**Hand-over note: studio visit, table-top and product filming**

The customer shoots product films and visual-effects plates. Today the crew rebuilds tripod, track and jib for every shot and can't repeat a move exactly. They want a portable motion-control camera arm: a motorised, jointed arm that carries and aims the camera, learns a path and plays it back.

**Camera**
- Up to 4 kg, down to 1 kg, on a 1/4-20 UNC tripod thread.
- At 4 kg the centre of mass lies 35 to 65 mm above the camera's base. The thread may sit 70 mm from the body's side.

**Movement**
- With the arm level, the camera stands at least 750 mm out from the middle of the base.
- The base turns through 300°. The arm's joints reach 50°/s.
- The camera rolls 40° and tilts 80° each way, at 150°/s.
- Repeated passes agree within 0.5 mm at the camera.

**Set-up**
- One person carries it: 10 kg complete, without camera and supply.
- It stands on their rigging tables, which have M6 holes on a 305 mm square. Base no larger than 400 mm square.
- Their supply gives 36 V and 600 W, and 23 A for 5 s. Continuous draw: 420 W at most.
- Dry indoor studios. Run from a phone or remote, without a wire.
- No loose cable along the moving arm; they have torn cables off sets before.

**Safety**
- People work within reach. The stop must work even if the software hangs.
- When stopped or without power, the arm must hold the camera up. The crew must still be able to free it by hand, even with the supply dead.

**Business**
- 100 a year.
- Build cost below EUR 9,000, or the rental houses won't stock it.

**Design reasoning**

## What 4 kg at arm's length asks

I make the upper arm 425 mm and the forearm 440 mm between axes, 865 mm together. With the arm level, the camera loads the shoulder with 4 × 9.81 × 0.865 = 34 Nm. A 1.5 kg gimbal adds 13 Nm, and the links and elbow drive about 17 Nm: 64 Nm in all. The elbow holds about 29 Nm.

Each further kilogram at the tip costs 8.5 Nm at the shoulder. The repeat error of 0.5 mm at 865 mm is 2 arc minutes, so play in the gears matters as much as torque.

## Where the drives and the weight go

| Question | Chosen | Alternative | Why it loses |
|---|---|---|---|
| Aiming | Three direct-drive gimbal motors | Geared wrist | Adds gear play and tip mass |
| Gears | Strain wave | Planetary | 3 arc minutes of play is already 0.75 mm at the camera |
| Elbow drive | On its joint | Belt from the shoulder | Saves 3.6 Nm (0.87 kg of bought parts at 425 mm), but puts belt stretch before the forearm |
| Links | Milled plate with sheet covers | Moulded carbon shells | Mould cost on 100 a year works against the EUR 9,000 |
| Standing | Bolted plate | Free-standing base | On a 400 mm base, 64 Nm / 0.2 m needs 320 N of weight, or 33 kg |

The cost aim also makes base and shoulder share one motor, housing and brake; reducer, shaft and encoder tube differ. The three gimbal motors are equal.

## Three joints that must lift, start and stop

| Joint | Needs: hold / start, Nm | Gives: rated / peak, Nm | Ratio | Motor speed |
|---|---|---|---|---|
| Base | 0 / about 25 | 44 / 77 | 101 | 1,515 rpm at 90°/s |
| Shoulder | 64 / 82 | 64 / 120 | 160 | 1,600 rpm at 60°/s |
| Elbow | 29 / 36 | 33 / 64 | 160 | 2,400 rpm at 90°/s |

Starts take 0.3 s. The base figure is 4.8 kg·m² × 5.2 rad/s². The shoulder motor could hold 0.64 × 160 × 0.7 = 72 Nm; the reducer's mean torque sets the 64.

Each reducer's crossed roller bearing carries its link. The base bearing sees the shoulder's torque as a tilting moment, up to 124 Nm in a brake stop, so I choose a unit that allows 187 Nm.

Spring-applied brakes sit on the motor shafts: 0.6 × 160 = 96 Nm at the shoulder and 0.3 × 160 = 48 Nm at the elbow, about 1.5 and 1.7 times their loads. More would hurt, because a brake can fall in at full speed; the shoulder gear then takes 124 of the 191 Nm it bears for a moment, and the elbow gear an estimated 59 of its 64 Nm. That is too close for an estimate: it must be worked out again with the taller pan arm, and a weaker elbow brake chosen if it passes 64.

A code disc on each motor shaft gives the motor's angle. A thin steel tube from the output link runs back through the hollow shaft and carries a magnet at the drive board, so the drive also sees the true joint angle.

## Links that resist twist

A sideways push on the camera twists the arm. The upper arm is 35 mm thick and the forearm 30 mm; both are pocketed, and each is closed by a 2 mm cover screwed along both edges, with 25 and 18 M3 screws. The cover turns an open channel into a box and hides the cable.

## A camera that must balance

A gimbal motor gives 0.4 Nm continuously. A 4 kg camera only 10 mm off an axis takes 0.39 Nm, so it has to balance on all three axes. Five slides do this:

- pan arm, 30 mm
- roll arm, 40 mm
- cradle height, 42 mm
- clamp sideways, 25 mm
- camera plate in its dovetail, 54 mm

The height slide puts the camera's base 27 to 69 mm below the tilt axis. The tilt arm's inner face is 55 mm from the camera screw, and 80 mm with the clamp moved out.

## Getting 36 V to the tip

Ten 1 mm cores form a 3.9 mm bundle, which passes the 5 mm bore of the shoulder's encoder tube and runs under the upper arm's cover. Six go on through the elbow. The base turns less than one revolution, so its supply cores simply twist in their tube. Only the software ends that turn so far: a base freed by hand could be pushed round until they tear, so it needs a hard stop. Capsule slip rings cross the gimbal axes. Four 7 mm cables loop round the column, but they join parts that turn together and never flex.

The radio's aerial lies in the column's connector box, which is nylon because metal would screen it.

## Stopping without software

One stop contact opens the main switch. The other cuts a separate core that feeds the brake coils and enables the arm's motor bridges. Three guarded buttons each lift one brake while a second person bears the arm; a 36 V battery can feed them when the supply is dead. Pressed by someone alone, a button drops the arm: a resistor, switched across the motor's leads by the same button, must slow the fall and still let a hand move the arm. With the supply dead and no battery at hand the crew couldn't lift a brake, so a battery comes with the arm and is kept charged beside it: ten lithium cells, about 0.5 kg, which feed a brake's 0.2 A for hours. The model has only its jack yet. A 10 ohm resistor takes braking energy from 39 V: 39² / 10 = 152 W.

## What each piece is made of

At 100 a year I avoid dedicated tools.

| Pieces | Material | Process and what it asks |
|---|---|---|
| Links, bracket, inlet housing, motor housings, shields and elbow cover, gimbal arms and box, cradle, clamp, camera plate | Aluminium 6061-T6 | Milled; inside corners rounded for the cutter |
| Column, rings, motor adapter, lid, caps, tube collars, gimbal mount and motor bases | Aluminium 6061-T6 | Turned, then drilled; the column's window and the base ring's cable slot are milled |
| Gimbal hubs | Aluminium 7075-T6 | Turned; shaft, thread and rotor seat in one chucking |
| Base plate, 5 mm | Aluminium 6061-T6 | Laser-cut, countersunk |
| Covers of both links and the pan arm | Aluminium 5052-H32 | Laser-cut, flat |
| Motor shafts | Steel 42CrMo4 | Turned, keyway milled |
| Encoder tubes, bearing spacers | Stainless 304 | Turned and ground |
| Rating plates, jaw springs | Stainless 304 | Laser-cut; coiled from wire |
| Connector box and its lid, gimbal box lid, tip cover, sensor pod | PA12 | Printed from powder; no mould |
| Camera pad | Rubber | Laser-cut |
| Ten circuit boards | FR4 | Reflow soldered |

Reducers, frameless motors, brakes, bearings, seals, slip rings, switches, connectors and the battery are bought.

## Building it, and opening it again

Each motor is built as a unit: stator, shaft, bearings, shield, brake, board. The base drive goes into the column; then come the rings, plate and inlet, the column's lid, the main board and the connector box. The shoulder drive is built on its bracket, followed by upper arm, forearm and gimbal. The covers of upper arm and forearm go on only after the robot has run.

For service, once the two shoulder cables are unplugged, four M5 screws free the bracket with the whole arm on it, which uncovers the column lid. The main board comes out through a window behind the connector box.

## Check against the brief

None of the changes asked for here is in the model yet; it can't be released without the contact monitor, the slowed fall, the release battery, the gimbal's damping, the base's hard stop, the guard for the cable loops, the taller pan arm and the gear maker's leave for long moves in the worst pose.

| Target | Verdict |
|---|---|
| 4 kg at full reach | Missed for long moves in the worst pose. Level, the shoulder needs all of its rated 64 Nm; with the forearm drooping about 23°, the raised camera stands some 40 mm further out and needs about 2 Nm more. The 120 Nm peak covers short moves; for long ones the gear's maker must allow the higher mean. A hold takes at most 66 / 160 = 0.41 of the motor's 0.64 Nm, and the gear's 64 is a mean for turning, not for standing still; the motor's heat in long holds is to be tested. The taller pan arm will put the camera further out still, so shoulder and elbow must be worked out again with it: the elbow already needs 29 + 2 = 31 of its 33 Nm here |
| Cameras from 1 kg, centre 35 to 65 mm | To be tested; the slides are sized for 0.6 to 4 kg, and 30 to 75 mm at 4 kg |
| Thread 70 mm from the side | Met, 80 mm |
| 1/4-20 UNC | Met |
| 750 mm out | Met, 865 mm to the pan axis, and over 800 mm with the camera turned back |
| Base 300°, joints 50°/s | Met, 340°; slowest joint 60°/s |
| Tilt 80°, aiming at 150°/s | Speed met, 180°/s. Tilt is 90° each way from the gimbal's foot, so 80° is missed once the forearm pitches that foot by more than 10°. Also missed with long lenses: one that reaches more than about 100 mm ahead of the tilt axis meets the pan arm when it looks down. A taller pan arm, its height to be worked out from the crew's longest lens, must clear such lenses and the low cradle's roll. For the buyer: is full range needed with a pitched forearm? It takes a levelling joint, and the shoulder has no torque to spare for one |
| Roll 40° | Missed with some tall 4 kg cameras: in the cradle's lowest 12 mm, with a sideways slide at its end, roll is held to 10°. Otherwise 45° with the forearm level; its pitch takes part of that when the camera looks sideways |
| Repeat within 0.5 mm | To be tested |
| 10 kg | Missed, estimated 11.4 + 0.5 = 11.9 kg with the battery, to which the taller pan arm and the other changes add. For the buyer: may it stay so? Taking 1.9 kg or more from plate and links costs stiffness |
| 305 mm holes, 400 mm base | Met, 350 mm plate |
| 420 W continuous | Not shown. Rated currents take 11 A × 36 V = 396 W and the brakes 3 × 7 = 21 W, which leaves 3 W for main board and radio; the software must cap the drives' total, and the draw is to be measured. Peaks of 20.8 + 0.6 = 21.4 A stay below 23 A |
| Dry indoor use | Met; the gimbal is not rainproof |
| Wireless control | Range to be tested |
| No loose cable on the arm | Met; loops remain at the column, turn with it and can catch, so they need a guard |
| Stop, hold, free by hand | Stop, hold and release by two people are provided in hardware, with the battery for a dead supply; to be tested. Missed for someone alone, whom the arm's fall could hurt: the resistor that slows it has to be worked out from the motors' windings, found room on the drive boards and tried |
| People within reach | Missed: at 90°/s the camera passes at 1.57 × 0.865 = 1.4 m/s. A monitor apart from the program must limit speed and stop the arm on contact; how it senses contact has to be worked out, and both limits are to be tested |
| EUR 9,000 | Not costed; shared motors, milled links and printed nylon serve it, but prices for bought and milled parts must be summed before release |

Weak spots that stay open:

- The plate weighs 0.35² × 0.005 × 2,700 = 1.65 kg. It carries the arm's moment out to the table's bolts; whether it must be lightened hangs on the buyer's answer about weight.
- The arm is slender: an estimated 0.085 mm per newton sideways and a first mode near 7.5 Hz, so fast moves need gentle ramps.
- The forearm has no levelling joint. The gimbal takes up its pitch and loses aiming range, which is the buyer's to decide.
- The gimbal has no brakes, so an unpowered camera stays up but swings freely and can strike a hand. Contacts that short the gimbal motors' leads when power goes must damp it; they have yet to be worked out.

design.py (build123d, millimetres) builds the pieces and their assembly, and ends with product, the parts list, where each made piece names the folder of its shop programs. Its other words: bodies: what moves as one, the first standing still; joins: how the copies of a body hold; joints: a tree, each at 0 in the pose drawn; holds_by: the pair that keeps a setting, or hand, or load; stops: copies that meet at the end of a range; couples: gears, screws, belts and cables; followers: pushed along until they touch; springs: their two ends; cables: drawn only; order: each copy with the way it comes from, and how far; show: about six seconds of the product at work; stands: false if it is held, hung or bolted down; mounted: what a wall, door or bench holds; comes_out: pulls right out; in_place: wound, tied or threaded where it sits; yearly: how many are made in a year; spec: the ratings, loads, sizes and flows of such a product; drives: what moves each axis; tools: tool points with their payload; unit: two parts of one bought reducer or screw. Part 1 of 4:

FILE: design.py
import functools
import math
from typing import NamedTuple

from build123d import *


# ---------------------------------------------------------------- skeleton and pose
SHOULDER_Z = 210
UPPER_LENGTH = 425
FORE_LENGTH = 440
FOOT_RISE = 11  # the gimbal's foot, above the forearm's line
TIP_DROOP = 4
GIMBAL_Z = 177  # from the foot to the crossing of roll and tilt
CAMERA_AHEAD, CAMERA_ASIDE = 17, 12  # of the pan and the roll axis, with both balance slides at 0
BASE_TURN, UPPER_LEAN, FORE_RISE, PAN_TURN = -40, 22, 26, -2

# ---------------------------------------------------------------- fits and threads
SLIP, CLOSE, WIDE_SLIP = 0.04, 0.01, 0.15  # come off the diameter of a pilot or a bonded seat; of the pilots of a rigid wave generator; of the column's thin rim and its lid
SNUG = 0.1  # goes on the diameter of a silicone sleeve
GRIP = 0.01  # of a bearing ring in its seat or on its shaft
LEAD, MOUTH = 0.4, 0.3  # lead-in chamfers, turned and milled
PITCH = {2: 0.4, 2.5: 0.45, 3: 0.5, 4: 0.7, 5: 0.8, 6: 1, 6.35: 1.27, 12: 1.5}
CLEAR = {2: 2.4, 2.5: 2.9, 3: 3.4, 4: 4.5, 5: 5.5, 6: 6.6}
CAP_HEAD = {2: (3.8, 1.5), 2.5: (4.5, 2), 3: (5.5, 2.5), 4: (7, 3), 5: (8.5, 4), 6: (10, 5)}  # diameter, key
BUTTON_HEAD = {2.5: (4.7, 1.4, 1.5), 3: (5.7, 1.65, 2), 4: (7.6, 2.2, 2.5), 5: (9.5, 2.75, 3), 6: (10.5, 3.3, 4)}  # diameter, height, key
SUNK_HEAD = 2.24  # ISO 10642, times the thread's diameter
TAPPING, TAPPING_PILOT = (2.9, 9.5), 2.2  # screws for plastics
DOWEL_D, DOWEL_LENGTH = 4, 10


# ---------------------------------------------------------------- drawing aids
class Holes(NamedTuple):
    """Equal holes that start on a plane and run against its normal."""

    plane: Plane
    at: list
    d: float
    depth: float
    kind: str = "drill"  # drill, flat (with a flat floor), ream or tap
    blind: bool = False
    counterbore: tuple = None  # diameter, depth
    countersink: float = None
    fine: float = None  # a pitch other than the usual

    @property
    def pitch(self):
        return self.fine or PITCH[self.d]

    def places(self, sunk=0):
        """Where a screw's head bears in each hole."""
        down = sunk + (self.counterbore[1] if self.counterbore else 0)
        return [self.plane.location * Pos(x, y, -down) for x, y in self.at]


def top(z):
    return Plane.XY.offset(z)


def under(z):
    """A face that looks down; its y is the piece's -y."""
    return Plane((0, 0, z), x_dir=(1, 0, 0), z_dir=(0, 0, -1))


def radial(r, z, angle):
    out = Vector(*polar(1, angle), 0)
    return Plane(out * r + Vector(0, 0, z), x_dir=(0, 0, 1), z_dir=out)


def polar(r, angle):
    return r * math.cos(math.radians(angle)), r * math.sin(math.radians(angle))


def ring(pcd, count, start=0):
    return [polar(pcd / 2, start + 360 * k / count) for k in range(count)]


def grid(dx, dy, x=0, y=0):
    return [(x + i * dx / 2, y + j * dy / 2) for i in (-1, 1) for j in (-1, 1)]


def flipped(points):
    return [(x, -y) for x, y in points]


CENTRE = [(0, 0)]
UP = (Align.CENTER, Align.CENTER, Align.MIN)
DOWN = (Align.CENTER, Align.CENTER, Align.MAX)


def drill(*sets):
    """Cuts holes into the piece that is being built. A blind thread has three pitches of core hole under it."""
    for h in sets:
        with Locations(*[h.plane.location * Pos(x, y) for x, y in h.at]):
            Cylinder(h.d / 2, h.depth, align=DOWN, mode=Mode.SUBTRACT)
            if h.kind == "tap" and h.blind:
                Cylinder((h.d - h.pitch) / 2, h.depth + 3 * h.pitch, align=DOWN, mode=Mode.SUBTRACT)
            if h.kind == "ream" and h.blind:
                Cylinder(round(h.d - 0.2, 1) / 2, h.depth + 1.2, align=DOWN, mode=Mode.SUBTRACT)
            if h.kind == "drill" and h.blind:
                with Locations((0, 0, -h.depth)):
                    Cone(0, h.d / 2, 0.3 * h.d, align=DOWN, mode=Mode.SUBTRACT)
            if h.counterbore:
                Cylinder(h.counterbore[0] / 2, h.counterbore[1], align=DOWN, mode=Mode.SUBTRACT)
            if h.countersink:
                Cone(h.d / 2, h.countersink / 2, (h.countersink - h.d) / 2, align=DOWN, mode=Mode.SUBTRACT)


def chamfered(profile):
    """A turned profile of (diameter, z) or (diameter, z, chamfer) as plain (radius, z) corners."""
    corners, out = [Vector(p[0] / 2, p[1]) for p in profile], []
    for k, (p, here) in enumerate(zip(profile, corners)):
        sides = (corners[k - 1], corners[(k + 1) % len(corners)]) if len(p) > 2 else ()
        out += [here + (side - here).normalized() * p[2] for side in sides] or [here]
    return [(p.X, p.Y) for p in out]


def half_section(profile):
    with BuildSketch(Plane.XZ) as sketch:
        with BuildLine():
            Polyline(*chamfered(profile), close=True)
        make_face()
    return sketch.sketch


def figure(corners, radius=0):
    """A polygon with rounded corners; a third number is that corner's own radius."""
    with BuildSketch() as sketch:
        with BuildLine():
            Polyline(*[c[:2] for c in corners], close=True)
        make_face()
        for c in corners:
            if r := (c[2] if len(c) > 2 else radius):
                fillet(sketch.vertices().sort_by_distance((*c[:2], 0))[0], r)
    face = sketch.face()
    return face if face.normal_at().Z > 0 else -face


def disc(d, x=0, y=0):
    with BuildSketch() as sketch:
        with Locations((x, y)):
            Circle(d / 2)
    return sketch.sketch


def oblong(width, height, radius):
    with BuildSketch() as sketch:
        RectangleRounded(width, height, radius)
    return sketch.sketch


def inset(shape, amount):
    with BuildSketch() as sketch:
        add(shape)
        offset(amount=-amount)
    return sketch.sketch


def beside(corners, stations, distance, side):
    """Points so far inside a figure's upper (max) or lower (min) edge, at some x."""
    edges = inset(figure(corners), distance).edges()
    return [(x, round(side(p.Y for edge in edges for p in edge.find_intersection_points(Axis((x, 0, 0), (0, 1, 0)))), 1)) for x in stations]


def bossed(shape, screws, d, radius):
    """A hollow whose wall swells into a boss round each screw, with the corners that a cutter leaves."""
    with BuildSketch() as hollow:
        add(shape)
        with Locations(*screws):
            Circle(d / 2, mode=Mode.SUBTRACT)
        offset(amount=-radius)
        offset(amount=radius)
    return hollow.sketch


def groove(points, width):
    """A slot of one width along a chain of straights."""
    with BuildSketch() as sketch:
        for a, b in zip(points, points[1:]):
            SlotCenterPoint(((a[0] + b[0]) / 2, (a[1] + b[1]) / 2), b, width)
    return sketch.sketch


def cut(shape, plane, depth):
    """Sinks a flat shape into a face of the piece that is being built."""
    extrude(plane * shape, amount=depth, dir=-plane.z_dir, mode=Mode.SUBTRACT)


def seat(d, plane, depth, at=(0, 0)):
    """A round seat with its lead-in."""
    drill(Holes(plane, [at], d, depth, countersink=d + 2 * MOUTH))


def turned(profile, *holes):
    with BuildPart() as piece:
        revolve(half_section(profile), Axis.Z)
        drill(*holes)
    return piece.part


def sleeve(outer, inner, length):
    return turned([(inner, 0), (outer, 0), (outer, length), (inner, length)])


def bush(outer, inner, length, edge=0.3):
    """A sleeve whose bore has broken edges."""
    return turned([(inner, 0, edge), (outer, 0), (outer, length), (inner, length, edge)])


# ---------------------------------------------------------------- arm drives: sizes
class Reducer(NamedTuple):
    """A housed strain-wave unit; z = 0 is its input face, and its output lies toward -z."""

    flange_d: float
    flange: float
    body_d: float
    body: float
    length: float
    pilot_d: float
    pilot: float
    cup_d: float
    cup: float
    output_d: float
    hub: tuple  # of the wave generator: from and to, below the input face
    case_bolts: int
    case_start: float
    case_pcd: float
    case_screw: float
    output_bolts: int
    output_pcd: float
    output_screw: float
    output_thread: float
    seal_d: float


class Motor(NamedTuple):
    """A frameless motor in a square housing; z = 0 is its mounting face, and its shaft points to -z."""

    square: float
    corner_r: float
    length: float
    stator_d: float
    stator: float
    rotor_d: float
    screw_pcd: float
    screw: float
    wall: float  # between it and its reducer
    fit: float  # of its pilot and its shaft's nose
    reducer: Reducer


BOLTS, BOLT_START = 8, 22.5  # of the cup units' outputs, and of the larger one's case
SIZE_20 = Reducer(93, 10, 72, 34, 38, 56, 3, 50, 23, 52, (1, 16), BOLTS, BOLT_START, 82, 5, BOLTS, 32, 6, 9, 52)  # CSG-20-2UH-LW
FLAT_20 = Reducer(70, 18.8, 58, 27.7, 29.7, 0, 0, 50, 17, 44, (1, 11), 12, 0, 64, 3, BOLTS, 34, 6, 9, 56)  # CSD-20-2UH
# The base's bearing takes the shoulder's torque as a tilting moment: 82 Nm in a start, 124 when the brake falls in. This unit's allows 187.
HAT_20 = Reducer(90, 17, 70, 17, 33.5, 52, 1.5, 50, 2.5, 70, (16, 29), 12, 7.5, 84, 3, 16, 62, 3, 6, 56)  # SHG-20-2SO
LARGE = Motor(60, 39.5, 44, 50, 34, 29, 69, 4, 10, SLIP, SIZE_20)
SMALL = Motor(46, 29.5, 31, 42, 22, 27, 49, 3, 6, CLOSE, FLAT_20)
BASE = LARGE._replace(wall=8, reducer=HAT_20)
MOTOR_PILOT_D, MOTOR_PILOT = 30, 6
FRONT_BEARING, REAR_BEARING, GIMBAL_BEARING = (15, 24, 5), (10, 19, 5), (12, 24, 6)  # 6802, 6800, 6901
SHAFT_SEAL, TUBE_SEAL = (15, 21, 3), (6, 10, 2)  # they keep the reducer's grease from the motor and its brake
REAR_SEAT = REAR_BEARING[1] + 0.02  # the outer ring is bonded under its preload
FRONT_BEARING_Z, STATOR_Z = -2, 5
SHAFT_BORE, ROTOR_SEAT, SHAFT_COLLAR, SHAFT_STEP = 7, 14, 17, 12.6
NOSE_D, NOSE_END, CIRCLIP = 12, 3.6, (11.5, 1.1, 1)  # the wave generator stands between a shoulder and a circlip, DIN 471: groove's diameter and width, thickness
KEY = (2, 2, 8)  # DIN 6885 A: width, height, length; a 4 x 4 would break into the bore, and this one bears 1.1 Nm at 38 N/mm2
KEY_DEPTH, FLAT_DEPTH = 1.2, 0.5
SHIELD, SHIELD_SPIGOT, WAVE_WASHER = 4, 3, 1
# A brake holds about 1.5 times its joint's load, and no more, since it falls in at full speed: 96 Nm at the shoulder, where a stop
# with 4 kg then loads the gear with 124 Nm (it bears 191 for a moment), and 48 at the elbow, whose gear then takes 59 of its 64.
BRAKE_D, BRAKE, BRAKE_PCD, BRAKE_PILOT = 40, 13, 33, (18, 1.2)
BRAKE_SCREWS, BOARD_SCREWS, BOARD_THREAD = ring(BRAKE_PCD, 3, 30), ring(BRAKE_PCD, 3), 5.5  # the brake on its shield; the board on the brake
LEAD_HOLE, LEAD_R, LEAD_ANGLE = 4.5, 15.5, 180
SPACER, BOARD = 6, 1.6
DRIVE_BOARD, ELBOW_BOARD, DRIVE_BOARD_HOLE = (52, 21), (41, 18.2), 8  # diameter, and the flat that the motor's leads pass
# The encoder tube is ground within 0.01, and pressed into its collar. It goes in by hand once the link is bolted on, and the collar is bonded while the tail stands in the board's bush.
TUBE_D, TUBE_WALL, TUBE_NOSE = 6, 0.5, (5.5, 1)  # each end tapers to this diameter over this length, and so opens the seal's lip
TUBE_GROUND = TUBE_D - SLIP
COLLAR_D, COLLAR, COLLAR_FLANGE, COLLAR_MOUTH = 9, 5.5, (14, 6), 2.5  # its shank; the flange's diameter and height; the radius that the cores bend round
COLLAR_STOP = COLLAR_FLANGE[1] - COLLAR_MOUTH  # the tube's shoulder, behind the flange's seat
BOARD_Z = SHIELD + BRAKE + SPACER  # these behind the housing's end
TOP_Z = BOARD_Z + BOARD
SHAFT_END, MAGNET_Z = BOARD_Z - 3, TOP_Z + 0.8
# The motor's angle is read by light, so that the output's magnet is the only one near the board.
CODE_DISC, CODE_HUB, CODE_SCREW, CODE_TRACK_R = (26, 0.5), (15, 5), 1.5, 10.8  # diameter and height; the set screw, under the disc
MAGNET, MAGNET_HUB, MAGNET_SCREW, MAGNET_CHIP_R = (14, 2.5), (12, 5.2), 3.9, 9.2  # diameter and height; the hub's, to the lip that lies on the tube's end
SET_SCREW = (2, 3)
FLUTES, FLUTE = (-23, -19.5, 19.5, 23), (2, 1)  # along each side of the large housing: places; width, depth
RATING_PLATE = (34, 38, 0.5)
CAP_D, CAP_BORE, CAP_LENGTH, CAP_END, CAP_SPIGOT = 62, 54, 40, 2.5, 6
CAP_STEP = (50, 23)  # bore and start of the thicker wall that takes the glands' threads
GLAND_ANGLES, GLAND_Z = (50, 90), 30  # stock glands of M12 x 1.5 and their spanner have no room one behind the other, so they stand side by side
GLAND_SEAT, GLAND_THREAD, GLAND_H = (17.5, 1.3), 8, 22  # the spot face's diameter and depth
COVER_BORE, COVER_LENGTH, COVER_END = 42, 37, 1.5
COVER_DUCT, COVER_WAY = ([(-8, 15), (-8, 36)], 15), 10.5  # a lobe that leads the trunk from the arm to the board: line and width, outside and inside


def case_circle(r):
    return ring(r.case_pcd, r.case_bolts, r.case_start)


def output_circle(r):
    return ring(r.output_pcd, r.output_bolts, BOLT_START)


def corner_circle(m):
    return ring(m.screw_pcd, 4, 45)


def tube_length(m):
    return COLLAR_STOP + COLLAR + m.reducer.length + m.wall + m.length + MAGNET_Z + MAGNET_HUB[1]


def key_z(m):
    return -m.wall - sum(m.reducer.hub) / 2


def circlip_z(m):
    """The wall of its groove that is nearer the shaft's nose."""
    return -m.wall - m.reducer.hub[1] - CIRCLIP[1]


# ---------------------------------------------------------------- base and column
PLATE, PLATE_T, PLATE_R, FLOOR_HOLES = 350, 5, 22, 305
FOOT_PCD, FOOT_COUNT = 77, 12
RING_D, RING_TOP, OUTPUT_Z = 86, 27, 24.5
COLUMN_D, COLUMN_BORE, COLUMN_FOOT, COLUMN_TOP = 104, 98, 34, 150
SKIRT_Z, SKIRT_SCREW_Z = (26, 44), 38.5
INPUT_Z = OUTPUT_Z + HAT_20.length
COLUMN_FLOOR = INPUT_Z - HAT_20.flange
NECK_BORE, NECK_Z, SEAT_Z = HAT_20.flange_d + 0.5, COLUMN_TOP - 9, COLUMN_FLOOR + 6  # the lid is bolted to the neck, which the base drive passes
LID, LID_SPIGOT, LID_SCREWS = 8, 3, ring(96, 12, 15)
DECK_Z = COLUMN_TOP + LID
BOOT_ANGLES, BOOT_Z, BOOT_HOLE = (281, 300), 133, 12
JUNCTION_W, JUNCTION_Y, JUNCTION_Z, JUNCTION_WALL, JUNCTION_SLOPE = 58, 73, (56, 112), 2.5, 8
APRON_W, APRON_T, APRON_Z, JUNCTION_SCREW_Z = 66, 3, (46, 144), (50.5, 134)  # the box's apron covers the service window and the key hole
JUNCTION_ROOF, JUNCTION_LID_Y = 25, 57  # the slope's length; the lid takes the back, and the slope as far as this, so the plugs are reached with the box in place
JUNCTION_LID_SCREWS, JUNCTION_BOSS = [(-14, 60), (14, 60), (-24, 99), (24, 99)], (6.5, 9)  # x, z; diameter, length
RELEASE_X, RELEASE_Z, RELEASE_D, RELEASE_GUARD = 3, (66, 78, 90), 7, (18, 2, 9)  # a button for each brake, within a guard: its width, wall and height
JACK_AT, JACK_D = (-15, 71), 8  # a battery lifts the brakes when the supply is lost
ENTRIES, ENTRY_D = [(y, z) for z in (80, 67) for y in (52.5, 64.5)], 9
STOP_AT, STOP_D = (60.5, 86), 16
INLET_X, INLET_W, INLET_H, INLET_WALL, INLET_END = (84, 118), 28, 25, 2.5, 6  # the supply's inlet stands on the plate, clear of the cable loops
INLET_ANGLE, INLET_D, INLET_Z, INLET_SCREWS = 90, 12, 12, [(sum(INLET_X) / 2, y) for y in (-19, 19)]
INLET_PITCH, INLET_DEPTH, INLET_BOARD = 1, 11, (22, 19)  # the socket's thread, its length behind the face, and the fuses' board on its pins
DUCT, DUCT_WAY, DUCT_EAR = (12, 8), (6, 6), 10  # width and height, outside and inside
RESISTOR, RESISTOR_AT, RESISTOR_HOLE = (16, 21, 5), (29, 3), 5  # TO-247, cooled by the lid; its hole, from its middle
MAIN_BOARD, MAIN_HOLES, MAIN_SPACER = (56, 60), (32, 28), 3
MAIN_HOLES_Z, MAIN_BOARD_Z = 26, 32
WINDOW_Z, WINDOW_DEPTH = INPUT_Z + BASE.wall + MAIN_BOARD_Z, 14  # the main board comes out through it
AERIAL, AERIAL_AT = (25, 6, 0.3), (0, 98.5)
CABLE_D, CORE_D, TRUNK_D, BRANCH_D = 7, 1, 3.9, 3  # round the column; one core; ten of them, up to the elbow; six, from there on
CLIP, CLIP_AXIS = (10, 10, 1), 4.1  # a tie's adhesive base, and the height of the bundle on it

plate_holes = Holes(top(PLATE_T), grid(FLOOR_HOLES, FLOOR_HOLES), CLEAR[6], PLATE_T)
inlet = Rot(0, 0, INLET_ANGLE) * Pos(0, 0, PLATE_T)
foot_screws = ring(FOOT_PCD, FOOT_COUNT, 180 / FOOT_COUNT)
plate_sunk = Holes(under(0), foot_screws + flipped([tuple((inlet * Pos(x, y)).position)[:2] for x, y in INLET_SCREWS]), CLEAR[4], PLATE_T, countersink=4 * SUNK_HEAD + 0.3)


def make_base_plate():
    with BuildPart() as plate:
        with BuildSketch():
            RectangleRounded(PLATE, PLATE, PLATE_R)
        extrude(amount=PLATE_T)
        drill(plate_holes, plate_sunk)
    return plate.part


RING_HOLLOW = (69, OUTPUT_Z - COLLAR)  # diameter, ceiling
base_ring_profile = [RING_HOLLOW, (RING_HOLLOW[0], PLATE_T, LEAD), (RING_D, PLATE_T, 0.8), (RING_D, RING_TOP, 0.8), (HAT_20.output_d, RING_TOP, LEAD),
                     (HAT_20.output_d, OUTPUT_Z), (0, OUTPUT_Z), (0, RING_HOLLOW[1])]
base_ring_holes = [Holes(under(RING_HOLLOW[1]), output_circle(HAT_20), CLEAR[3], COLLAR), Holes(under(PLATE_T), foot_screws, 4, 8, "tap", True),
                   Holes(under(RING_HOLLOW[1]), CENTRE, COLLAR_D, COLLAR, "ream")]
base_ring_pins = [Holes(radial(RING_D / 2, 17, a), CENTRE, 4, 4, blind=True) for a in range(22, 360, 45)]  # for a pin spanner
RING_WAY = [polar(r, INLET_ANGLE) for r in (RING_HOLLOW[0] / 2 - 3, RING_D / 2 + 4)]  # the supply passes under the rim


def make_base_ring():
    with BuildPart() as base:
        revolve(half_section(base_ring_profile), Axis.Z)
        cut(groove(RING_WAY, DUCT_WAY[0]), top(PLATE_T), -DUCT_WAY[1])
        drill(*base_ring_holes, *base_ring_pins)
    return base.part


inlet_screws = Holes(under(0), INLET_SCREWS, 4, DUCT[1], "tap")
inlet_thread = Holes(Plane((INLET_X[1], 0, INLET_Z), z_dir=(1, 0, 0)), CENTRE, INLET_D, INLET_END, "tap", fine=INLET_PITCH)


def inlet_room():
    (near, far), half = INLET_X, INLET_W / 2 - INLET_WALL
    return figure([(near + INLET_WALL, -half), (far - INLET_END, -half), (far - INLET_END, half), (near + INLET_WALL, half)], 3.2)


def make_inlet_housing():
    """z = 0 on the plate; a low duct leads from its socket to the base ring."""
    (near, far), start = INLET_X, RING_D / 2 + 0.2
    ear = INLET_SCREWS[1][1] + DUCT_EAR / 2
    side = [(start, DUCT[0] / 2), (near, DUCT[0] / 2, 3.2), (near, ear, 3), (far, ear, 3)]
    with BuildPart() as housing:
        extrude(figure([(u, -v, *r) for u, v, *r in side] + side[::-1]), amount=DUCT[1])
        extrude(Pos((near + far) / 2, 0) * oblong(far - near, INLET_W, 3), amount=INLET_H)
        cut(inlet_room(), Plane.XY, INLET_WALL - INLET_H)
        cut(groove([(start - 4, 0), (near + 6, 0)], DUCT_WAY[0]), Plane.XY, -DUCT_WAY[1])
        drill(inlet_screws, inlet_thread)
    return housing.part


column_profile = [(HAT_20.output_d + 2, COLUMN_FOOT, LEAD), (COLUMN_BORE - WIDE_SLIP, COLUMN_FOOT, LEAD), (COLUMN_BORE - WIDE_SLIP, SKIRT_Z[1]), (COLUMN_D, SKIRT_Z[1], LEAD),
                  (COLUMN_D, COLUMN_TOP, LEAD), (NECK_BORE, COLUMN_TOP, LEAD), (NECK_BORE, NECK_Z), (COLUMN_BORE, NECK_Z), (COLUMN_BORE, SEAT_Z), (HAT_20.flange_d, SEAT_Z, LEAD),
                  (HAT_20.flange_d, COLUMN_FLOOR), (HAT_20.output_d + 2, COLUMN_FLOOR, LEAD)]
column_bolts = Holes(under(COLUMN_FOOT), flipped(case_circle(HAT_20)), CLEAR[3], COLUMN_FLOOR - COLUMN_FOOT)
column_lid_holes = Holes(top(COLUMN_TOP), LID_SCREWS, 3, 6.5, "tap", True)
SKIRT_ANGLES, KEY_HOLE_Z = range(0, 360, 45), INPUT_Z + BASE.wall + BASE.length + MAGNET_Z + MAGNET_SCREW  # a key reaches the base magnet's set screw
column_side_holes = [*[Holes(radial(COLUMN_BORE / 2, SKIRT_SCREW_Z, a), CENTRE, 3, 6.5, "tap", True) for a in SKIRT_ANGLES],
                     *[Holes(radial(COLUMN_D / 2, BOOT_Z, a), CENTRE, BOOT_HOLE, 5) for a in BOOT_ANGLES],
                     *[Holes(radial(COLUMN_D / 2, z, 90), CENTRE, 3, 4, "tap") for z in JUNCTION_SCREW_Z], Holes(radial(COLUMN_D / 2, KEY_HOLE_Z, 90), CENTRE, 4, 7.5)]
window_face = radial(COLUMN_D / 2, WINDOW_Z, 90)


def window():
    return oblong(MAIN_BOARD[1] + 2, MAIN_BOARD[0] + 2, 3.5)


def make_column():
    with BuildPart() as column:
        revolve(half_section(column_profile), Axis.Z)
        cut(window(), window_face, WINDOW_DEPTH)
        drill(column_bolts, column_lid_holes, *column_side_holes)
    return column.part


column_ring_profile = [(RING_D + 1, SKIRT_Z[0]), (COLUMN_D, SKIRT_Z[0], 0.8), (COLUMN_D, SKIRT_Z[1], LEAD), (COLUMN_BORE, SKIRT_Z[1], LEAD),
                       (COLUMN_BORE, SKIRT_Z[0] + 2), (RING_D + 1, SKIRT_Z[0] + 2)]
column_ring_holes = [Holes(radial(COLUMN_D / 2, SKIRT_SCREW_Z, a), CENTRE, CLEAR[3], 4, countersink=3 * SUNK_HEAD + 0.3) for a in SKIRT_ANGLES]


def make_column_ring():
    return turned(column_ring_profile, *column_ring_holes)


adapter_profile = [(MOTOR_PILOT_D, -HAT_20.pilot, LEAD), (HAT_20.pilot_d - SLIP, -HAT_20.pilot, 0.3), (HAT_20.pilot_d - SLIP, 0), (HAT_20.flange_d, 0, LEAD),
                   (HAT_20.flange_d, BASE.wall, LEAD), (MOTOR_PILOT_D, BASE.wall, LEAD)]
adapter_holes = [Holes(under(0), corner_circle(BASE), CLEAR[4], BASE.wall, counterbore=(8, 4.5)), Holes(under(0), column_bolts.at, 3, BASE.wall, "tap")]


def make_motor_adapter():
    return turned(adapter_profile, *adapter_holes)


BRACKET_SCREWS = grid(72, 12, 0, -11.5)  # beside the motor: the bracket lifts off with the whole arm on it, and frees the lid
BRACKET_DOWELS = [(-26, -22), (26, -22)]
lid_profile = [(0, COLUMN_TOP), (NECK_BORE - 5, COLUMN_TOP), (NECK_BORE - 5, COLUMN_TOP - LID_SPIGOT, LEAD), (NECK_BORE - WIDE_SLIP, COLUMN_TOP - LID_SPIGOT, LEAD),
               (NECK_BORE - WIDE_SLIP, COLUMN_TOP), (COLUMN_D, COLUMN_TOP), (COLUMN_D, DECK_Z, 0.8), (0, DECK_Z)]
# Twelve upright M3 hold the arm: the 124 Nm of a stop pull the worst with 430 N, a sixth of its preload.
lid_holes = [Holes(top(DECK_Z), BRACKET_SCREWS, 5, LID, "tap"), Holes(top(DECK_Z), BRACKET_DOWELS, DOWEL_D - 0.02, LID, "ream"),
             Holes(top(DECK_Z), [RESISTOR_AT], 3, LID, "tap"), Holes(top(DECK_Z), LID_SCREWS, CLEAR[3], LID, counterbore=(6, 3.5))]


def make_column_lid():
    return turned(lid_profile, *lid_holes)


junction_back = Plane((0, JUNCTION_Y, 0), x_dir=(-1, 0, 0), z_dir=(0, 1, 0))  # x runs along -x, y is height
from_back = lambda points: [(-x, z) for x, z in points]
apron_screws = [Holes(radial(COLUMN_D / 2 + APRON_T, z, 90), CENTRE, CLEAR[3], APRON_T + 1, counterbore=(6.4, 0.3)) for z in JUNCTION_SCREW_Z]
junction_lid_holes = Holes(junction_back, from_back(JUNCTION_LID_SCREWS), CLEAR[3], JUNCTION_WALL)
release_holes = Holes(junction_back, from_back([(RELEASE_X, z) for z in RELEASE_Z]), RELEASE_D + 0.3, JUNCTION_WALL)
jack_hole = Holes(junction_back, from_back([JACK_AT]), JACK_D + 0.3, JUNCTION_WALL)
junction_entries = Holes(Plane.YZ.offset(JUNCTION_W / 2), ENTRIES, ENTRY_D, JUNCTION_WALL + 0.5)
junction_stop = Holes(Plane((-JUNCTION_W / 2, *STOP_AT), z_dir=(-1, 0, 0)), CENTRE, STOP_D + 0.3, JUNCTION_WALL + 0.5)


def junction_side(wall=0):
    """The box seen from its side, so far inside its skin."""
    (low, high), back = JUNCTION_Z, JUNCTION_Y - wall
    return Plane.YZ * figure([(30, low + wall), (back, low + wall), (back, high - JUNCTION_SLOPE - wall), (JUNCTION_Y - JUNCTION_ROOF, high - wall), (30, high - wall)])


def junction_lid_side(play=0):
    """What the lid takes of that side."""
    with BuildSketch(Plane.YZ) as side:
        add(Plane.YZ.to_local_coords(junction_side()))
        add(Plane.YZ.to_local_coords(junction_side(JUNCTION_WALL)), mode=Mode.SUBTRACT)
        add(figure([(0, 0), (JUNCTION_Y - JUNCTION_WALL, 0), (JUNCTION_Y - JUNCTION_WALL, STOP_AT[1]), (JUNCTION_LID_Y + play, STOP_AT[1]), (JUNCTION_LID_Y + play, COLUMN_TOP), (0, COLUMN_TOP)]), mode=Mode.SUBTRACT)
    return side.sketch


def make_connector_box():
    rim = junction_back.offset(-JUNCTION_WALL)
    with BuildPart() as box:
        extrude(junction_side(), amount=JUNCTION_W / 2, both=True)
        with BuildSketch(top(APRON_Z[0])):
            Circle(COLUMN_D / 2 + APRON_T)
            Rectangle(APRON_W, COLUMN_D, align=(Align.CENTER, Align.MIN), mode=Mode.INTERSECT)
        extrude(amount=APRON_Z[1] - APRON_Z[0])
        extrude(junction_side(JUNCTION_WALL), amount=JUNCTION_W / 2 - JUNCTION_WALL, both=True, mode=Mode.SUBTRACT)
        with Locations(*junction_lid_holes.places(JUNCTION_WALL)):
            Cylinder(JUNCTION_BOSS[0] / 2, JUNCTION_BOSS[1], align=DOWN)
        extrude(junction_lid_side(), amount=JUNCTION_W / 2, both=True, mode=Mode.SUBTRACT)
        Cylinder(COLUMN_D / 2, COLUMN_TOP, align=UP, mode=Mode.SUBTRACT)
        drill(*apron_screws, junction_entries, junction_stop, Holes(rim, junction_lid_holes.at, TAPPING_PILOT, JUNCTION_BOSS[1]))
    return box.part


def make_connector_box_lid():
    width, wall, high = RELEASE_GUARD
    with BuildPart() as lid:
        extrude(junction_lid_side(COVER_PLAY), amount=JUNCTION_W / 2, both=True)
        extrude(junction_back * groove(release_holes.at[::2], width), amount=high)
        cut(groove(release_holes.at[::2], width - 2 * wall), junction_back, -high)
        drill(junction_lid_holes, release_holes, jack_hole)
    return lid.part


# ---------------------------------------------------------------- shoulder bracket: z = 0 on the column's lid
BRACKET_R, BRACKET_Y, BRACKET_FOOT, BRACKET_FOOT_R, BRACKET_TOE = 48, 5, 6, 50.5, -44
BRACKET_AXIS = SHOULDER_Z - DECK_Z
bracket_front = Plane((0, BRACKET_Y, BRACKET_AXIS), x_dir=(1, 0, 0), z_dir=(0, -1, 0))
bracket_back = Plane((0, BRACKET_Y + LARGE.wall, BRACKET_AXIS), x_dir=(1, 0, 0), z_dir=(0, 1, 0))
bracket_holes = [Holes(bracket_back, corner_circle(LARGE), CLEAR[4], LARGE.wall, counterbore=(8, 4.5)), Holes(bracket_back, case_circle(SIZE_20), CLEAR[5], LARGE.wall)]
bracket_foot_holes = [Holes(under(0), flipped(BRACKET_SCREWS), CLEAR[5], BRACKET_FOOT), Holes(under(0), flipped(BRACKET_DOWELS), DOWEL_D + 0.03, BRACKET_FOOT, "ream")]


def make_shoulder_bracket():
    with BuildPart() as bracket:
        with BuildSketch(bracket_front):
            Circle(BRACKET_R)
            Rectangle(2 * BRACKET_R, BRACKET_AXIS, align=(Align.CENTER, Align.MAX))
        extrude(amount=-LARGE.wall)
        with BuildSketch():
            Circle(BRACKET_FOOT_R)
            with Locations((0, BRACKET_TOE)):
                Rectangle(2 * BRACKET_R, BRACKET_Y - BRACKET_TOE, align=(Align.CENTER, Align.MIN), mode=Mode.INTERSECT)
        extrude(amount=BRACKET_FOOT)
        seat(SIZE_20.pilot_d, bracket_back, SIZE_20.pilot)
        seat(MOTOR_PILOT_D, bracket_front, LARGE.wall)
        drill(*bracket_holes, *bracket_foot_holes)
    return bracket.part


# ---------------------------------------------------------------- arm motors
def motor_outline(m, play=0):
    """The square of a motor, with its corners cut off."""
    half = m.square / 2 + play
    flat = (m.corner_r + play) * math.sqrt(2) - half
    return figure([(half, -flat), (half, flat), (flat, half), (-flat, half), (-half, flat), (-half, -flat), (-flat, -half), (flat, -half)], 3.5 + play)


def housing_holes(m):
    return [Holes(under(0), corner_circle(m), m.screw, 9, "tap", True), Holes(top(m.length), corner_circle(m), 3, 10, "tap", True)]


main_board_face = Plane((0, -LARGE.square / 2, MAIN_HOLES_Z), x_dir=(1, 0, 0), z_dir=(0, -1, 0))
main_board_threads = Holes(main_board_face, grid(*MAIN_HOLES), 2.5, 6.5, "tap", True)


def make_motor_housing(m=LARGE):
    with BuildPart() as housing:
        extrude(motor_outline(m), amount=m.length)
        Cylinder((MOTOR_PILOT_D - m.fit) / 2, MOTOR_PILOT, align=DOWN)
        seat(m.stator_d, top(m.length), m.length - STATOR_Z)
        cut(disc(m.stator_d - 4), top(STATOR_Z), 2)
        cut(disc(FRONT_BEARING[1] - GRIP), top(STATOR_Z), STATOR_Z - FRONT_BEARING_Z)
        seat(SHAFT_SEAL[1], under(-MOTOR_PILOT), MOTOR_PILOT)
        drill(*housing_holes(m))
        if m is LARGE:
            with BuildSketch():
                with PolarLocations(m.square / 2, 4):
                    with Locations(*[(0, y) for y in FLUTES]):
                        Rectangle(2 * FLUTE[1], FLUTE[0])
            extrude(amount=m.length, mode=Mode.SUBTRACT)
            drill(main_board_threads)
    return housing.part


def make_elbow_motor_housing():
    return make_motor_housing(SMALL)


def shield_holes(m):
    face = under(-SHIELD_SPIGOT)
    corners = corner_circle(m) if m is LARGE else flipped(cover_screws.at)
    return [Holes(under(0), corners, CLEAR[3], SHIELD), Holes(face, flipped(BRAKE_SCREWS), 2.5, SHIELD + SHIELD_SPIGOT, "tap"),
            Holes(face, [polar(LEAD_R, LEAD_ANGLE)], LEAD_HOLE, SHIELD + SHIELD_SPIGOT)]


CAP_ANGLES = (30, 150, 270)
shield_side_holes = [Holes(radial(CAP_BORE / 2, SHIELD + CAP_SPIGOT / 2, a), CENTRE, 2.5, 5, "tap") for a in CAP_ANGLES]
elbow_shield_holes = Holes(top(SHIELD), corner_circle(SMALL)[::2], CLEAR[3], SHIELD, countersink=3 * SUNK_HEAD + 0.3)  # the brake stays fast with the cover off


def make_rear_shield(m=LARGE):
    """z = 0 on the housing's end."""
    with BuildPart() as shield:
        extrude(motor_outline(m), amount=SHIELD)
        Cylinder((m.stator_d - SLIP) / 2, SHIELD_SPIGOT, align=DOWN)
        Cylinder((BRAKE_PILOT[0] - SLIP) / 2, SHIELD + BRAKE_PILOT[1], align=UP)
        if m is LARGE:
            with BuildSketch(top(SHIELD)):
                Circle((CAP_BORE - SLIP) / 2)
                Circle(CAP_BORE / 2 - 4, mode=Mode.SUBTRACT)
            extrude(amount=CAP_SPIGOT)
            drill(*shield_side_holes)
        else:
            drill(elbow_shield_holes)
        seat(REAR_SEAT, under(-SHIELD_SPIGOT), REAR_BEARING[2] + WAVE_WASHER)
        cut(disc(REAR_BEARING[1] - 5), top(SHIELD + BRAKE_PILOT[1]), SHIELD)
        drill(*shield_holes(m))
    return shield.part


def make_elbow_rear_shield():
    return make_rear_shield(SMALL)


def shaft_profile(m):
    shoulder, nose, tail = -m.wall - m.reducer.hub[0], -m.wall - m.reducer.hub[1] - NOSE_END, m.length + SHAFT_END
    front, rear = FRONT_BEARING_Z + FRONT_BEARING[2], m.length - SHIELD_SPIGOT
    d1, d2, past = FRONT_BEARING[0], REAR_BEARING[0], rear + REAR_BEARING[2] + 0.5
    return [(SHAFT_BORE, nose + TUBE_SEAL[2]), (TUBE_SEAL[1], nose + TUBE_SEAL[2]), (TUBE_SEAL[1], nose, 0.2), (NOSE_D - m.fit, nose, 0.3), (NOSE_D - m.fit, shoulder),
            (d1 - SLIP, shoulder, LEAD), (d1 - SLIP, FRONT_BEARING_Z - 1.2), (d1 + GRIP, FRONT_BEARING_Z - 0.7), (d1 + GRIP, front),
            (SHAFT_COLLAR, front), (SHAFT_COLLAR, STATOR_Z + 3), (ROTOR_SEAT - SLIP, STATOR_Z + 3), (ROTOR_SEAT - SLIP, rear - 2, LEAD), (SHAFT_STEP, rear - 2), (SHAFT_STEP, rear),
            (d2 + GRIP, rear), (d2 + GRIP, past), (d2 - SLIP, past + 0.5), (d2 - SLIP, tail, 0.3), (SHAFT_BORE, tail)]


def brake_flat(m):
    """From and to, along the shaft."""
    return m.length + SHIELD, m.length + SHAFT_END


def make_motor_shaft(m=LARGE):
    with BuildPart() as shaft:
        revolve(half_section(shaft_profile(m)), Axis.Z)
        add(Pos(0, 0, circlip_z(m)) * sleeve(NOSE_D + 1, *CIRCLIP[:2]), mode=Mode.SUBTRACT)
        cut(groove([(key_z(m) - (KEY[2] - KEY[0]) / 2, 0), (key_z(m) + (KEY[2] - KEY[0]) / 2, 0)], KEY[0]), radial(NOSE_D / 2, 0, 0), KEY_DEPTH)
        start, end = brake_flat(m)
        with Locations((REAR_BEARING[0] / 2 - FLAT_DEPTH, 0, start)):
            Box(2, 8, end - start, align=(Align.MIN, Align.CENTER, Align.MIN), mode=Mode.SUBTRACT)
    return shaft.part


def make_base_motor_shaft():
    return make_motor_shaft(BASE)


def make_elbow_motor_shaft():
    return make_motor_shaft(SMALL)


def tube_profile(m, d=TUBE_GROUND):
    (nose, taper), bore, length = TUBE_NOSE, TUBE_D - 2 * TUBE_WALL, tube_length(m)
    return [(bore, 0, 0.1), (nose, 0), (d, taper), (d, length - taper), (nose, length), (bore, length, 0.1)]


def make_encoder_tube(m=LARGE):
    return turned(tube_profile(m))


def make_base_encoder_tube():
    return make_encoder_tube(BASE)


def make_elbow_encoder_tube():
    return make_encoder_tube(SMALL)


collar_profile = [(TUBE_D - 2 * TUBE_WALL, -COLLAR_FLANGE[1]), (COLLAR_FLANGE[0], -COLLAR_FLANGE[1], LEAD), (COLLAR_FLANGE[0], 0), (COLLAR_D - SLIP, 0), (COLLAR_D - SLIP, COLLAR, LEAD),
                  (TUBE_GROUND - 2 * GRIP, COLLAR, 0.3), (TUBE_GROUND - 2 * GRIP, -COLLAR_STOP), (TUBE_D - 2 * TUBE_WALL, -COLLAR_STOP)]


def make_tube_collar():
    """z = 0 on its seat in the link."""
    with BuildPart() as collar:
        revolve(half_section(collar_profile), Axis.Z)
        fillet(collar.faces().sort_by(Axis.Z)[0].inner_wires()[0].edges(), COLLAR_MOUTH - 0.1)
    return collar.part


cap_profile = [(CAP_BORE, 0, LEAD), (CAP_D, 0, LEAD), (CAP_D, CAP_LENGTH, 1.2), (CAP_D - 9, CAP_LENGTH), (CAP_D - 10, CAP_LENGTH - 0.5), (0, CAP_LENGTH - 0.5),
               (0, CAP_LENGTH - CAP_END), (CAP_STEP[0], CAP_LENGTH - CAP_END), (*CAP_STEP, LEAD), (CAP_BORE, CAP_STEP[1])]
cap_screws = [Holes(radial(CAP_D / 2, CAP_SPIGOT / 2, a), CENTRE, CLEAR[2.5], 5) for a in CAP_ANGLES]
cap_glands = [Holes(radial(CAP_D / 2, GLAND_Z, a), CENTRE, 12, 7, "tap", counterbore=GLAND_SEAT) for a in GLAND_ANGLES]


def make_shoulder_cap():
    return turned(cap_profile, *cap_screws, *cap_glands)


cover_screws = Holes(top(COVER_LENGTH), corner_circle(SMALL)[1::2], CLEAR[3], COVER_LENGTH, counterbore=(6, 4))
COVER_SKIRT = 8.8  # the lobe reaches on to the arm's cover


def make_elbow_motor_cover():
    with BuildPart() as cover:
        with BuildSketch():
            add([motor_outline(SMALL), groove(*COVER_DUCT)])
            offset(amount=5.2)
            offset(amount=-5.2)
        extrude(amount=COVER_LENGTH)
        chamfer(cover.faces().sort_by(Axis.Z)[-1].edges(), 0.8)
        with BuildSketch():
            add(groove(*COVER_DUCT))
            add(motor_outline(SMALL, COVER_PLAY), mode=Mode.SUBTRACT)
        extrude(amount=-COVER_SKIRT)
        cut(disc(COVER_BORE), under(0), COVER_LENGTH - COVER_END)
        cut(groove(COVER_DUCT[0], COVER_WAY), top(COVER_LENGTH - COVER_END), COVER_LENGTH + COVER_SKIRT)
        drill(cover_screws)
    return cover.part


def make_rating_plate():
    with BuildPart() as plate:
        with BuildSketch():
            RectangleRounded(RATING_PLATE[1], RATING_PLATE[0], 1.5)
        extrude(amount=RATING_PLATE[2])
    return plate.part


# ---------------------------------------------------------------- upper arm: x along it from J2, z = 0 on its far side
UPPER_T, UPPER_Y = 35, 72
SHOULDER_EYE, ELBOW_EYE = 45, 37
UPPER_CROWN = (205, 49)
UPPER_BELLY = [(150, -22), (310, -14), (365, -20)]
STEP_LINE, STEP_DEPTH = [(20, -11), (220, 2), (410, -4)], 15
NOTCHES = [[(66, -46), (80, -22, 6), (143, -14, 6), (156, -30)], [(276, -22), (286, -7, 6), (347, -9, 6), (358, -26)]]
NOTCH_DEPTH = 7
WAISTS = [[(66, -40), (71, -30.5, 6), (110, -24.5, 400), (149, -19.5, 6), (155, -28)], [(275, -20), (280, -11.5, 6), (318, -11.5, 200), (352, -15, 6), (357, -26)]]  # each notch runs on across the belly
POCKETS = [[(44, 41), (106, 43), (123, 5), (67, 1)], [(125, 43), (208, 44), (208, 8), (146, 6)],
           [(222, 44), (299, 41), (280, 8), (222, 8)], [(296, 14), (321, 37), (384, 33), (384, 5), (303, 7, 5.5)]]
POCKET_R, POCKET_DEPTH, EDGE_CHAMFER = 7, 23, 1
# Each link's cover is screwed along both edges, and so closes it to a box that bears the twist of the camera's side load.
BACK_DEPTH, SCREW_WELL, BOSS_D = 9.5, (46, 12.5), 7
SHEET, COVER_PLAY, COVER_EDGE, WAY_WIDTH = 2, 0.3, 3.5, 7  # the edge is from a screw to the rebate's wall
UPPER_BACK = [(0, 42.5, 30), (205, 47, 300), (396, 36, 5)]  # the cover's edges
UPPER_FRONT = [(396, -25, 5), (355, -13, 60), (300, -8.5, 200), (150, -17.5, 300), (70, -28, 150), (0, -42, 30)]
UPPER_COVER = [(-39, -26, 16), (-39, 26, 16), *UPPER_BACK, *UPPER_FRONT]
UPPER_STATIONS, UPPER_LEDGE = range(12, 390, 34), 2.5  # of its screws; the ledge that it lies on
UPPER_SCREWS = [(UPPER_COVER[0][0] + COVER_EDGE, 0), *[p for side in (max, min) for p in beside(UPPER_COVER, UPPER_STATIONS, COVER_EDGE, side)]]
UPPER_CORES = [([(118, 33), (130.5, 12)], 11, 32), ([(215, 35), (215, 12)], 8, 28), ([(304, 31), (293, 17)], 8, 28),
               ([(52, -13), (142, -4), (240, -0.5)], 11, 17)]  # under the ribs and the ledge: line, width, depth
UPPER_EXIT = (UPPER_LENGTH - COVER_DUCT[0][1][1], -COVER_DUCT[0][1][0])  # an open notch in the cover, under the lobe of the motor's cover
UPPER_CLIPS = [(36, 0), (368, UPPER_EXIT[1])]
UPPER_OUTPUT = UPPER_Y - (BRACKET_Y + LARGE.wall + SIZE_20.length)  # z of the J2 output face
ELBOW_RECESS = 3
ELBOW_INPUT = UPPER_T - ELBOW_RECESS  # z of the J3 reducer's input face
at_elbow = lambda points: [(UPPER_LENGTH + x, y) for x, y in points]
upper_front_holes = [Holes(top(UPPER_OUTPUT), output_circle(SIZE_20), CLEAR[6], UPPER_OUTPUT),
                     Holes(top(UPPER_OUTPUT), CENTRE, COLLAR_D, COLLAR + 1, "ream"),
                     Holes(top(ELBOW_INPUT), at_elbow(corner_circle(SMALL)), CLEAR[3], SMALL.wall, counterbore=(6, 3.3)),
                     Holes(top(ELBOW_INPUT), at_elbow(case_circle(FLAT_20)), 3, 7.5, "tap", True)]
upper_back_holes = [Holes(under(SHEET), flipped(UPPER_SCREWS), 3, 7, "tap", True)]


def upper_outline():
    with BuildSketch() as outline:
        with BuildLine():
            a, b = polar(SHOULDER_EYE, 93), at_elbow([polar(ELBOW_EYE, 82)])[0]
            c, d = at_elbow([polar(ELBOW_EYE, 248)])[0], polar(SHOULDER_EYE, 282)
            ThreePointArc(a, UPPER_CROWN, b)
            ThreePointArc(b, (UPPER_LENGTH + ELBOW_EYE, 0), c)
            ThreePointArc(c, UPPER_BELLY[2], UPPER_BELLY[1])
            ThreePointArc(UPPER_BELLY[1], UPPER_BELLY[0], d)
            ThreePointArc(d, (-SHOULDER_EYE, 0), a)
        make_face()
    face = outline.face()
    return face if face.normal_at().Z > 0 else -face


def upper_step():
    """The ledge along the inner edge, between the two eyes."""
    with BuildSketch() as step:
        with BuildLine():
            ThreePointArc(*STEP_LINE)
            Polyline(STEP_LINE[2], (UPPER_LENGTH + 10, -70), (-10, -70), STEP_LINE[0])
        make_face()
        Circle(SHOULDER_EYE, mode=Mode.SUBTRACT)
        with Locations((UPPER_LENGTH, 0)):
            Circle(ELBOW_EYE, mode=Mode.SUBTRACT)
        fillet([v for v in step.vertices() if v.Y > -15], 5.5)
    return step.sketch


def upper_bay():
    """The hollow under the cover, with a boss for each of its screws."""
    return bossed(inset(figure(UPPER_COVER), UPPER_LEDGE), UPPER_SCREWS, BOSS_D, 3.2)


def make_upper_arm():
    front, back = top(UPPER_T), Plane.XY
    with BuildPart() as arm:
        extrude(upper_outline(), amount=UPPER_T)
        cut(upper_step(), front, STEP_DEPTH)
        for pocket in POCKETS:
            cut(figure(pocket, POCKET_R), front, POCKET_DEPTH)
        chamfer(arm.faces().sort_by(Axis.Z)[-1].edges(), EDGE_CHAMFER)
        for notch in NOTCHES:
            cut(figure(notch), front, STEP_DEPTH + NOTCH_DEPTH)
        for waist in WAISTS:
            cut(figure(waist), front, UPPER_T)
        # seats of the two reducers and of the elbow motor
        cut(disc(SIZE_20.body_d + 2), front, UPPER_T - UPPER_OUTPUT - 2)
        seat(SIZE_20.output_d, top(UPPER_OUTPUT + 2), 2)
        seat(FLAT_20.flange_d, front, ELBOW_RECESS, (UPPER_LENGTH, 0))
        cut(disc(MOTOR_PILOT_D, UPPER_LENGTH), front, UPPER_T)
        cut(Pos(UPPER_LENGTH, 0) * motor_outline(SMALL, 0.3), back, -(ELBOW_INPUT - SMALL.wall))
        # cable way and its cover's rebate
        cut(upper_bay(), back, -BACK_DEPTH)
        for line, width, depth in UPPER_CORES:
            cut(groove(line, width), back, -depth)
        cut(disc(SCREW_WELL[0]), back, -SCREW_WELL[1])
        cut(disc(COLLAR_FLANGE[0] + 1), back, COLLAR - UPPER_OUTPUT)
        cut(figure(UPPER_COVER), back, -SHEET)
        drill(*upper_front_holes, *upper_back_holes)
    return arm.part


def make_upper_arm_cover():
    with BuildPart() as cover:
        extrude(inset(figure(UPPER_COVER), COVER_PLAY), amount=SHEET)
        cut(groove([UPPER_EXIT, (UPPER_LENGTH, UPPER_EXIT[1])], COVER_WAY), top(SHEET), SHEET)
        drill(Holes(top(SHEET), UPPER_SCREWS, CLEAR[3], SHEET))
    return cover.part

# ---------------------------------------------------------------- forearm: x along it from J3, y up, z = 0 on its near side
FORE_T, FORE_HUB, FORE_TIP = 30, 32, 15
FORE_CROWN, FORE_FLAT = (210, 33, 1200), 70  # the flat runs back from the pan axis
FORE_BOTTOM = [(255, -7, 1000), (71, -8, 8), (57, -23, 4)]
FORE_TIP_DEPTH = 25
SCALLOPS = [[(200, 35), (58, 23, 8), (40, 35), (40, 42), (200, 42)], [(185, -10), (82, 2, 8), (62, -14, 8), (62, -24), (185, -24)]]
SCALLOP_DEPTH = 6
SLOT_FROM, SLOT_TO, SLOT_WIDTHS, SLOT_DEPTH = (393, 1), (300, 6), (12, 20), 8
TIP_COVER, TIP_RECESS = [(450, 7, 4), (450, -8, 6), (422, -8, 10), (402, 1, 3.2), (420, 8, 8)], 3
HUB_WELL, HUB_RECESS = (52, 17), (FLAT_20.body_d + 1, 4)
FORE_OUTPUT = 24.5  # z of the J3 output face
FORE_Y = UPPER_Y - ELBOW_INPUT - FLAT_20.length - FORE_OUTPUT
FORE_BACK, FORE_FRONT = [(36, 29.5, 4), (210, 30.5, 900), (370, 13.5), (425, 9.5, 4)], [(425, -10.5, 4), (255, -4.5, 600), (36, -5.5, 4)]  # the cover's edges
FORE_COVER, FORE_STATIONS, FORE_LEDGE = FORE_BACK + FORE_FRONT, range(42, 400, 44), 2
FORE_SCREWS = [p for side in (max, min) for p in beside(FORE_COVER, FORE_STATIONS, COVER_EDGE, side)]
FORE_POCKETS = [(38, 172, 21), (176, 304, 27), (308, 348, 23), (352, 408, 18.5)]  # between ribs: from, to, depth
FORE_WAY, FORE_WAY_DEPTH = [(25, 9), (255, 9), (398, 1), (421, -3)], 18.5
FORE_CLIP, GIMBAL_PLUG, GIMBAL_PLUG_AT = (62, FORE_WAY[0][1]), (24, 6.5, 6), (328, 3.5, 15)  # the pan drive's half of the plug passes the foot's well
FOOT_SCREWS = grid(16, 16)
droop = math.radians(TIP_DROOP)
fore_foot = Plane((FORE_LENGTH, FOOT_RISE, FORE_T / 2), x_dir=(-math.cos(droop), math.sin(droop), 0), z_dir=(math.sin(droop), math.cos(droop), 0))
fore_sole = Plane(fore_foot.origin - fore_foot.z_dir * (FORE_TIP_DEPTH + 1), x_dir=fore_foot.x_dir, z_dir=-fore_foot.z_dir)
fore_hub_holes = [Holes(top(FORE_OUTPUT), output_circle(FLAT_20), CLEAR[6], FORE_OUTPUT - HUB_WELL[1]), Holes(top(FORE_OUTPUT), CENTRE, COLLAR_D, COLLAR, "ream"),
                  Holes(top(FORE_T - SHEET), FORE_SCREWS, 3, 7, "tap", True)]
fore_tip_holes = Holes(fore_sole, FOOT_SCREWS, CLEAR[4], FORE_TIP_DEPTH + 1, counterbore=(7.6, 5.5))
FOOT_WELL = ([(-1.5, 0), (16, 0)], 7, 18)  # line, width, depth
slot_length = math.dist(SLOT_FROM, SLOT_TO)
slot_way = Vector(SLOT_TO[0] - SLOT_FROM[0], SLOT_TO[1] - SLOT_FROM[1], -SLOT_DEPTH).normalized()
slot_floor = Plane((*SLOT_FROM, SLOT_DEPTH), x_dir=slot_way, z_dir=slot_way.cross(Vector(0, 0, 1).cross(slot_way)) * -1)


def foot_line(along):
    """A point of the tip's top face, so far beyond the pan axis."""
    return FORE_LENGTH + along * math.cos(droop), FOOT_RISE - along * math.sin(droop)


def fore_outline():
    nose = foot_line(FORE_TIP)
    beam = figure([(0, FORE_HUB), FORE_CROWN, foot_line(-FORE_FLAT), (*nose, 3), (nose[0] - 2, nose[1] - FORE_TIP_DEPTH + 1, 6), *FORE_BOTTOM, polar(FORE_HUB, 277)])
    with BuildSketch() as outline:
        add(beam)
        Circle(FORE_HUB)
    return outline.sketch


def slot_shape():
    """The slot near the tip, drawn on its sloping floor."""
    narrow, wide = SLOT_WIDTHS[0] / 2, SLOT_WIDTHS[1] / 2
    return figure([(-narrow, -narrow, narrow - 0.5), (slot_length + 12, -wide), (slot_length + 12, wide), (-narrow, narrow, narrow - 0.5)])


def fore_pocket(start, end):
    with BuildSketch() as pocket:
        add(inset(figure(FORE_COVER), FORE_LEDGE))
        with Locations((start, 0)):
            Rectangle(end - start, 3 * FORE_HUB, align=(Align.MIN, Align.CENTER), mode=Mode.INTERSECT)
    return bossed(pocket.sketch, FORE_SCREWS, BOSS_D, 3.2)


def make_forearm():
    front, back = Plane.XY, top(FORE_T)
    with BuildPart() as arm:
        extrude(fore_outline(), amount=FORE_T)
        for scallop in SCALLOPS:
            cut(figure(scallop), front, -SCALLOP_DEPTH)
        chamfer(arm.faces().sort_by(Axis.Z)[0].edges(), EDGE_CHAMFER)
        cut(slot_shape(), slot_floor, -2 * SLOT_DEPTH)
        cut(figure(TIP_COVER), front, -TIP_RECESS)
        cut(disc(HUB_WELL[0]), front, -HUB_WELL[1])
        cut(disc(COLLAR_FLANGE[0] + 1), front, COLLAR - FORE_OUTPUT)
        cut(disc(HUB_RECESS[0]), back, HUB_RECESS[1])
        seat(FLAT_20.output_d, top(FORE_T - HUB_RECESS[1]), FORE_T - HUB_RECESS[1] - FORE_OUTPUT)
        # cable way, lightening pockets and their cover's rebate
        for start, end, depth in FORE_POCKETS:
            cut(fore_pocket(start, end), back, depth)
        cut(groove([FORE_WAY[0], (45, FORE_WAY[0][1])], WAY_WIDTH), back, FORE_POCKETS[0][2])
        cut(groove(FORE_WAY, WAY_WIDTH), back, FORE_WAY_DEPTH)
        cut(figure(FORE_COVER), back, SHEET)
        cut(groove(*FOOT_WELL[:2]), fore_foot, FOOT_WELL[2])
        drill(*fore_hub_holes, fore_tip_holes)
    return arm.part


def make_forearm_cover():
    with BuildPart() as cover:
        extrude(inset(figure(FORE_COVER), COVER_PLAY), amount=SHEET)
        drill(Holes(top(SHEET), FORE_SCREWS, CLEAR[3], SHEET))
    return cover.part


def make_tip_cover():
    with BuildPart() as cover:
        extrude(inset(figure(TIP_COVER), COVER_PLAY), amount=TIP_RECESS + 2)
        fillet(cover.faces().sort_by(Axis.Z)[0].edges(), 1.8)
    return cover.part


CAP_CORD, CAP_GROOVE = 1.5, (-3, 2.15, 1.2)  # a cap holds by its O-ring, squeezed by a fifth; z, width, depth below the bore


def push_cap_profile(bore, rim, hollow=0):
    """z = 0 on the face that the cap covers; a nail lifts it by the chamfer under its rim."""
    floor = [(0, 0), (hollow, 0), (hollow, -4)] if hollow else [(0, -4)]
    return [*floor, (bore - 0.1, -4, LEAD), (bore - 0.1, 0), (rim, 0, 0.5), (rim, 2.5, 1), (rim - 7, 2.5), (rim - 8, 2), (0, 2)]


def push_cap(profile, bore):
    z, width, depth = CAP_GROOVE
    with BuildPart() as cap:
        revolve(half_section(profile), Axis.Z)
        revolve(half_section([(bore - 2 * depth, z), (bore, z), (bore, z + width), (bore - 2 * depth, z + width)]), Axis.Z, mode=Mode.SUBTRACT)
    return cap.part


elbow_cap_profile = push_cap_profile(HUB_WELL[0], 57, HUB_WELL[0] - 6)


def make_elbow_cap():
    return push_cap(elbow_cap_profile, HUB_WELL[0])


# ---------------------------------------------------------------- gimbal motors: z = 0 at the back, the hub toward +z
GM_D, GM_LENGTH, GM_CAVITY, GM_WEB, GM_BOSS = 48, 40, (37, 9), 12.5, (27, 33.5)
GM_SCREWS, GM_HUB_SCREWS, GM_BOARD_SCREWS = ring(42.5, 4, 45), ring(28, 4, 45), ring(30.5, 3)
GM_BEARING_Z = (13, 27.5)  # 4 kg on the roll motor loads the front one with 440 N, and with 900 when the arm's brakes fall in; it bears 1460
GM_STATOR, GM_STATOR_Z = (41, 19.5), 13.5
GM_RING_Z, GM_HUB_Z, GM_STEP = 13, 34, (45, 36)
GM_PILOT, GM_BORE, GM_SHAFT_END = (14, 1.5), 4.5, 7.3
GM_NUT, GM_THREAD = (14, 3), (12, 0.75)  # the nut: across flats, height
GM_SHOULDERS, GM_FLARE = (14.8, 21), 10.5  # each touches one ring of a bearing
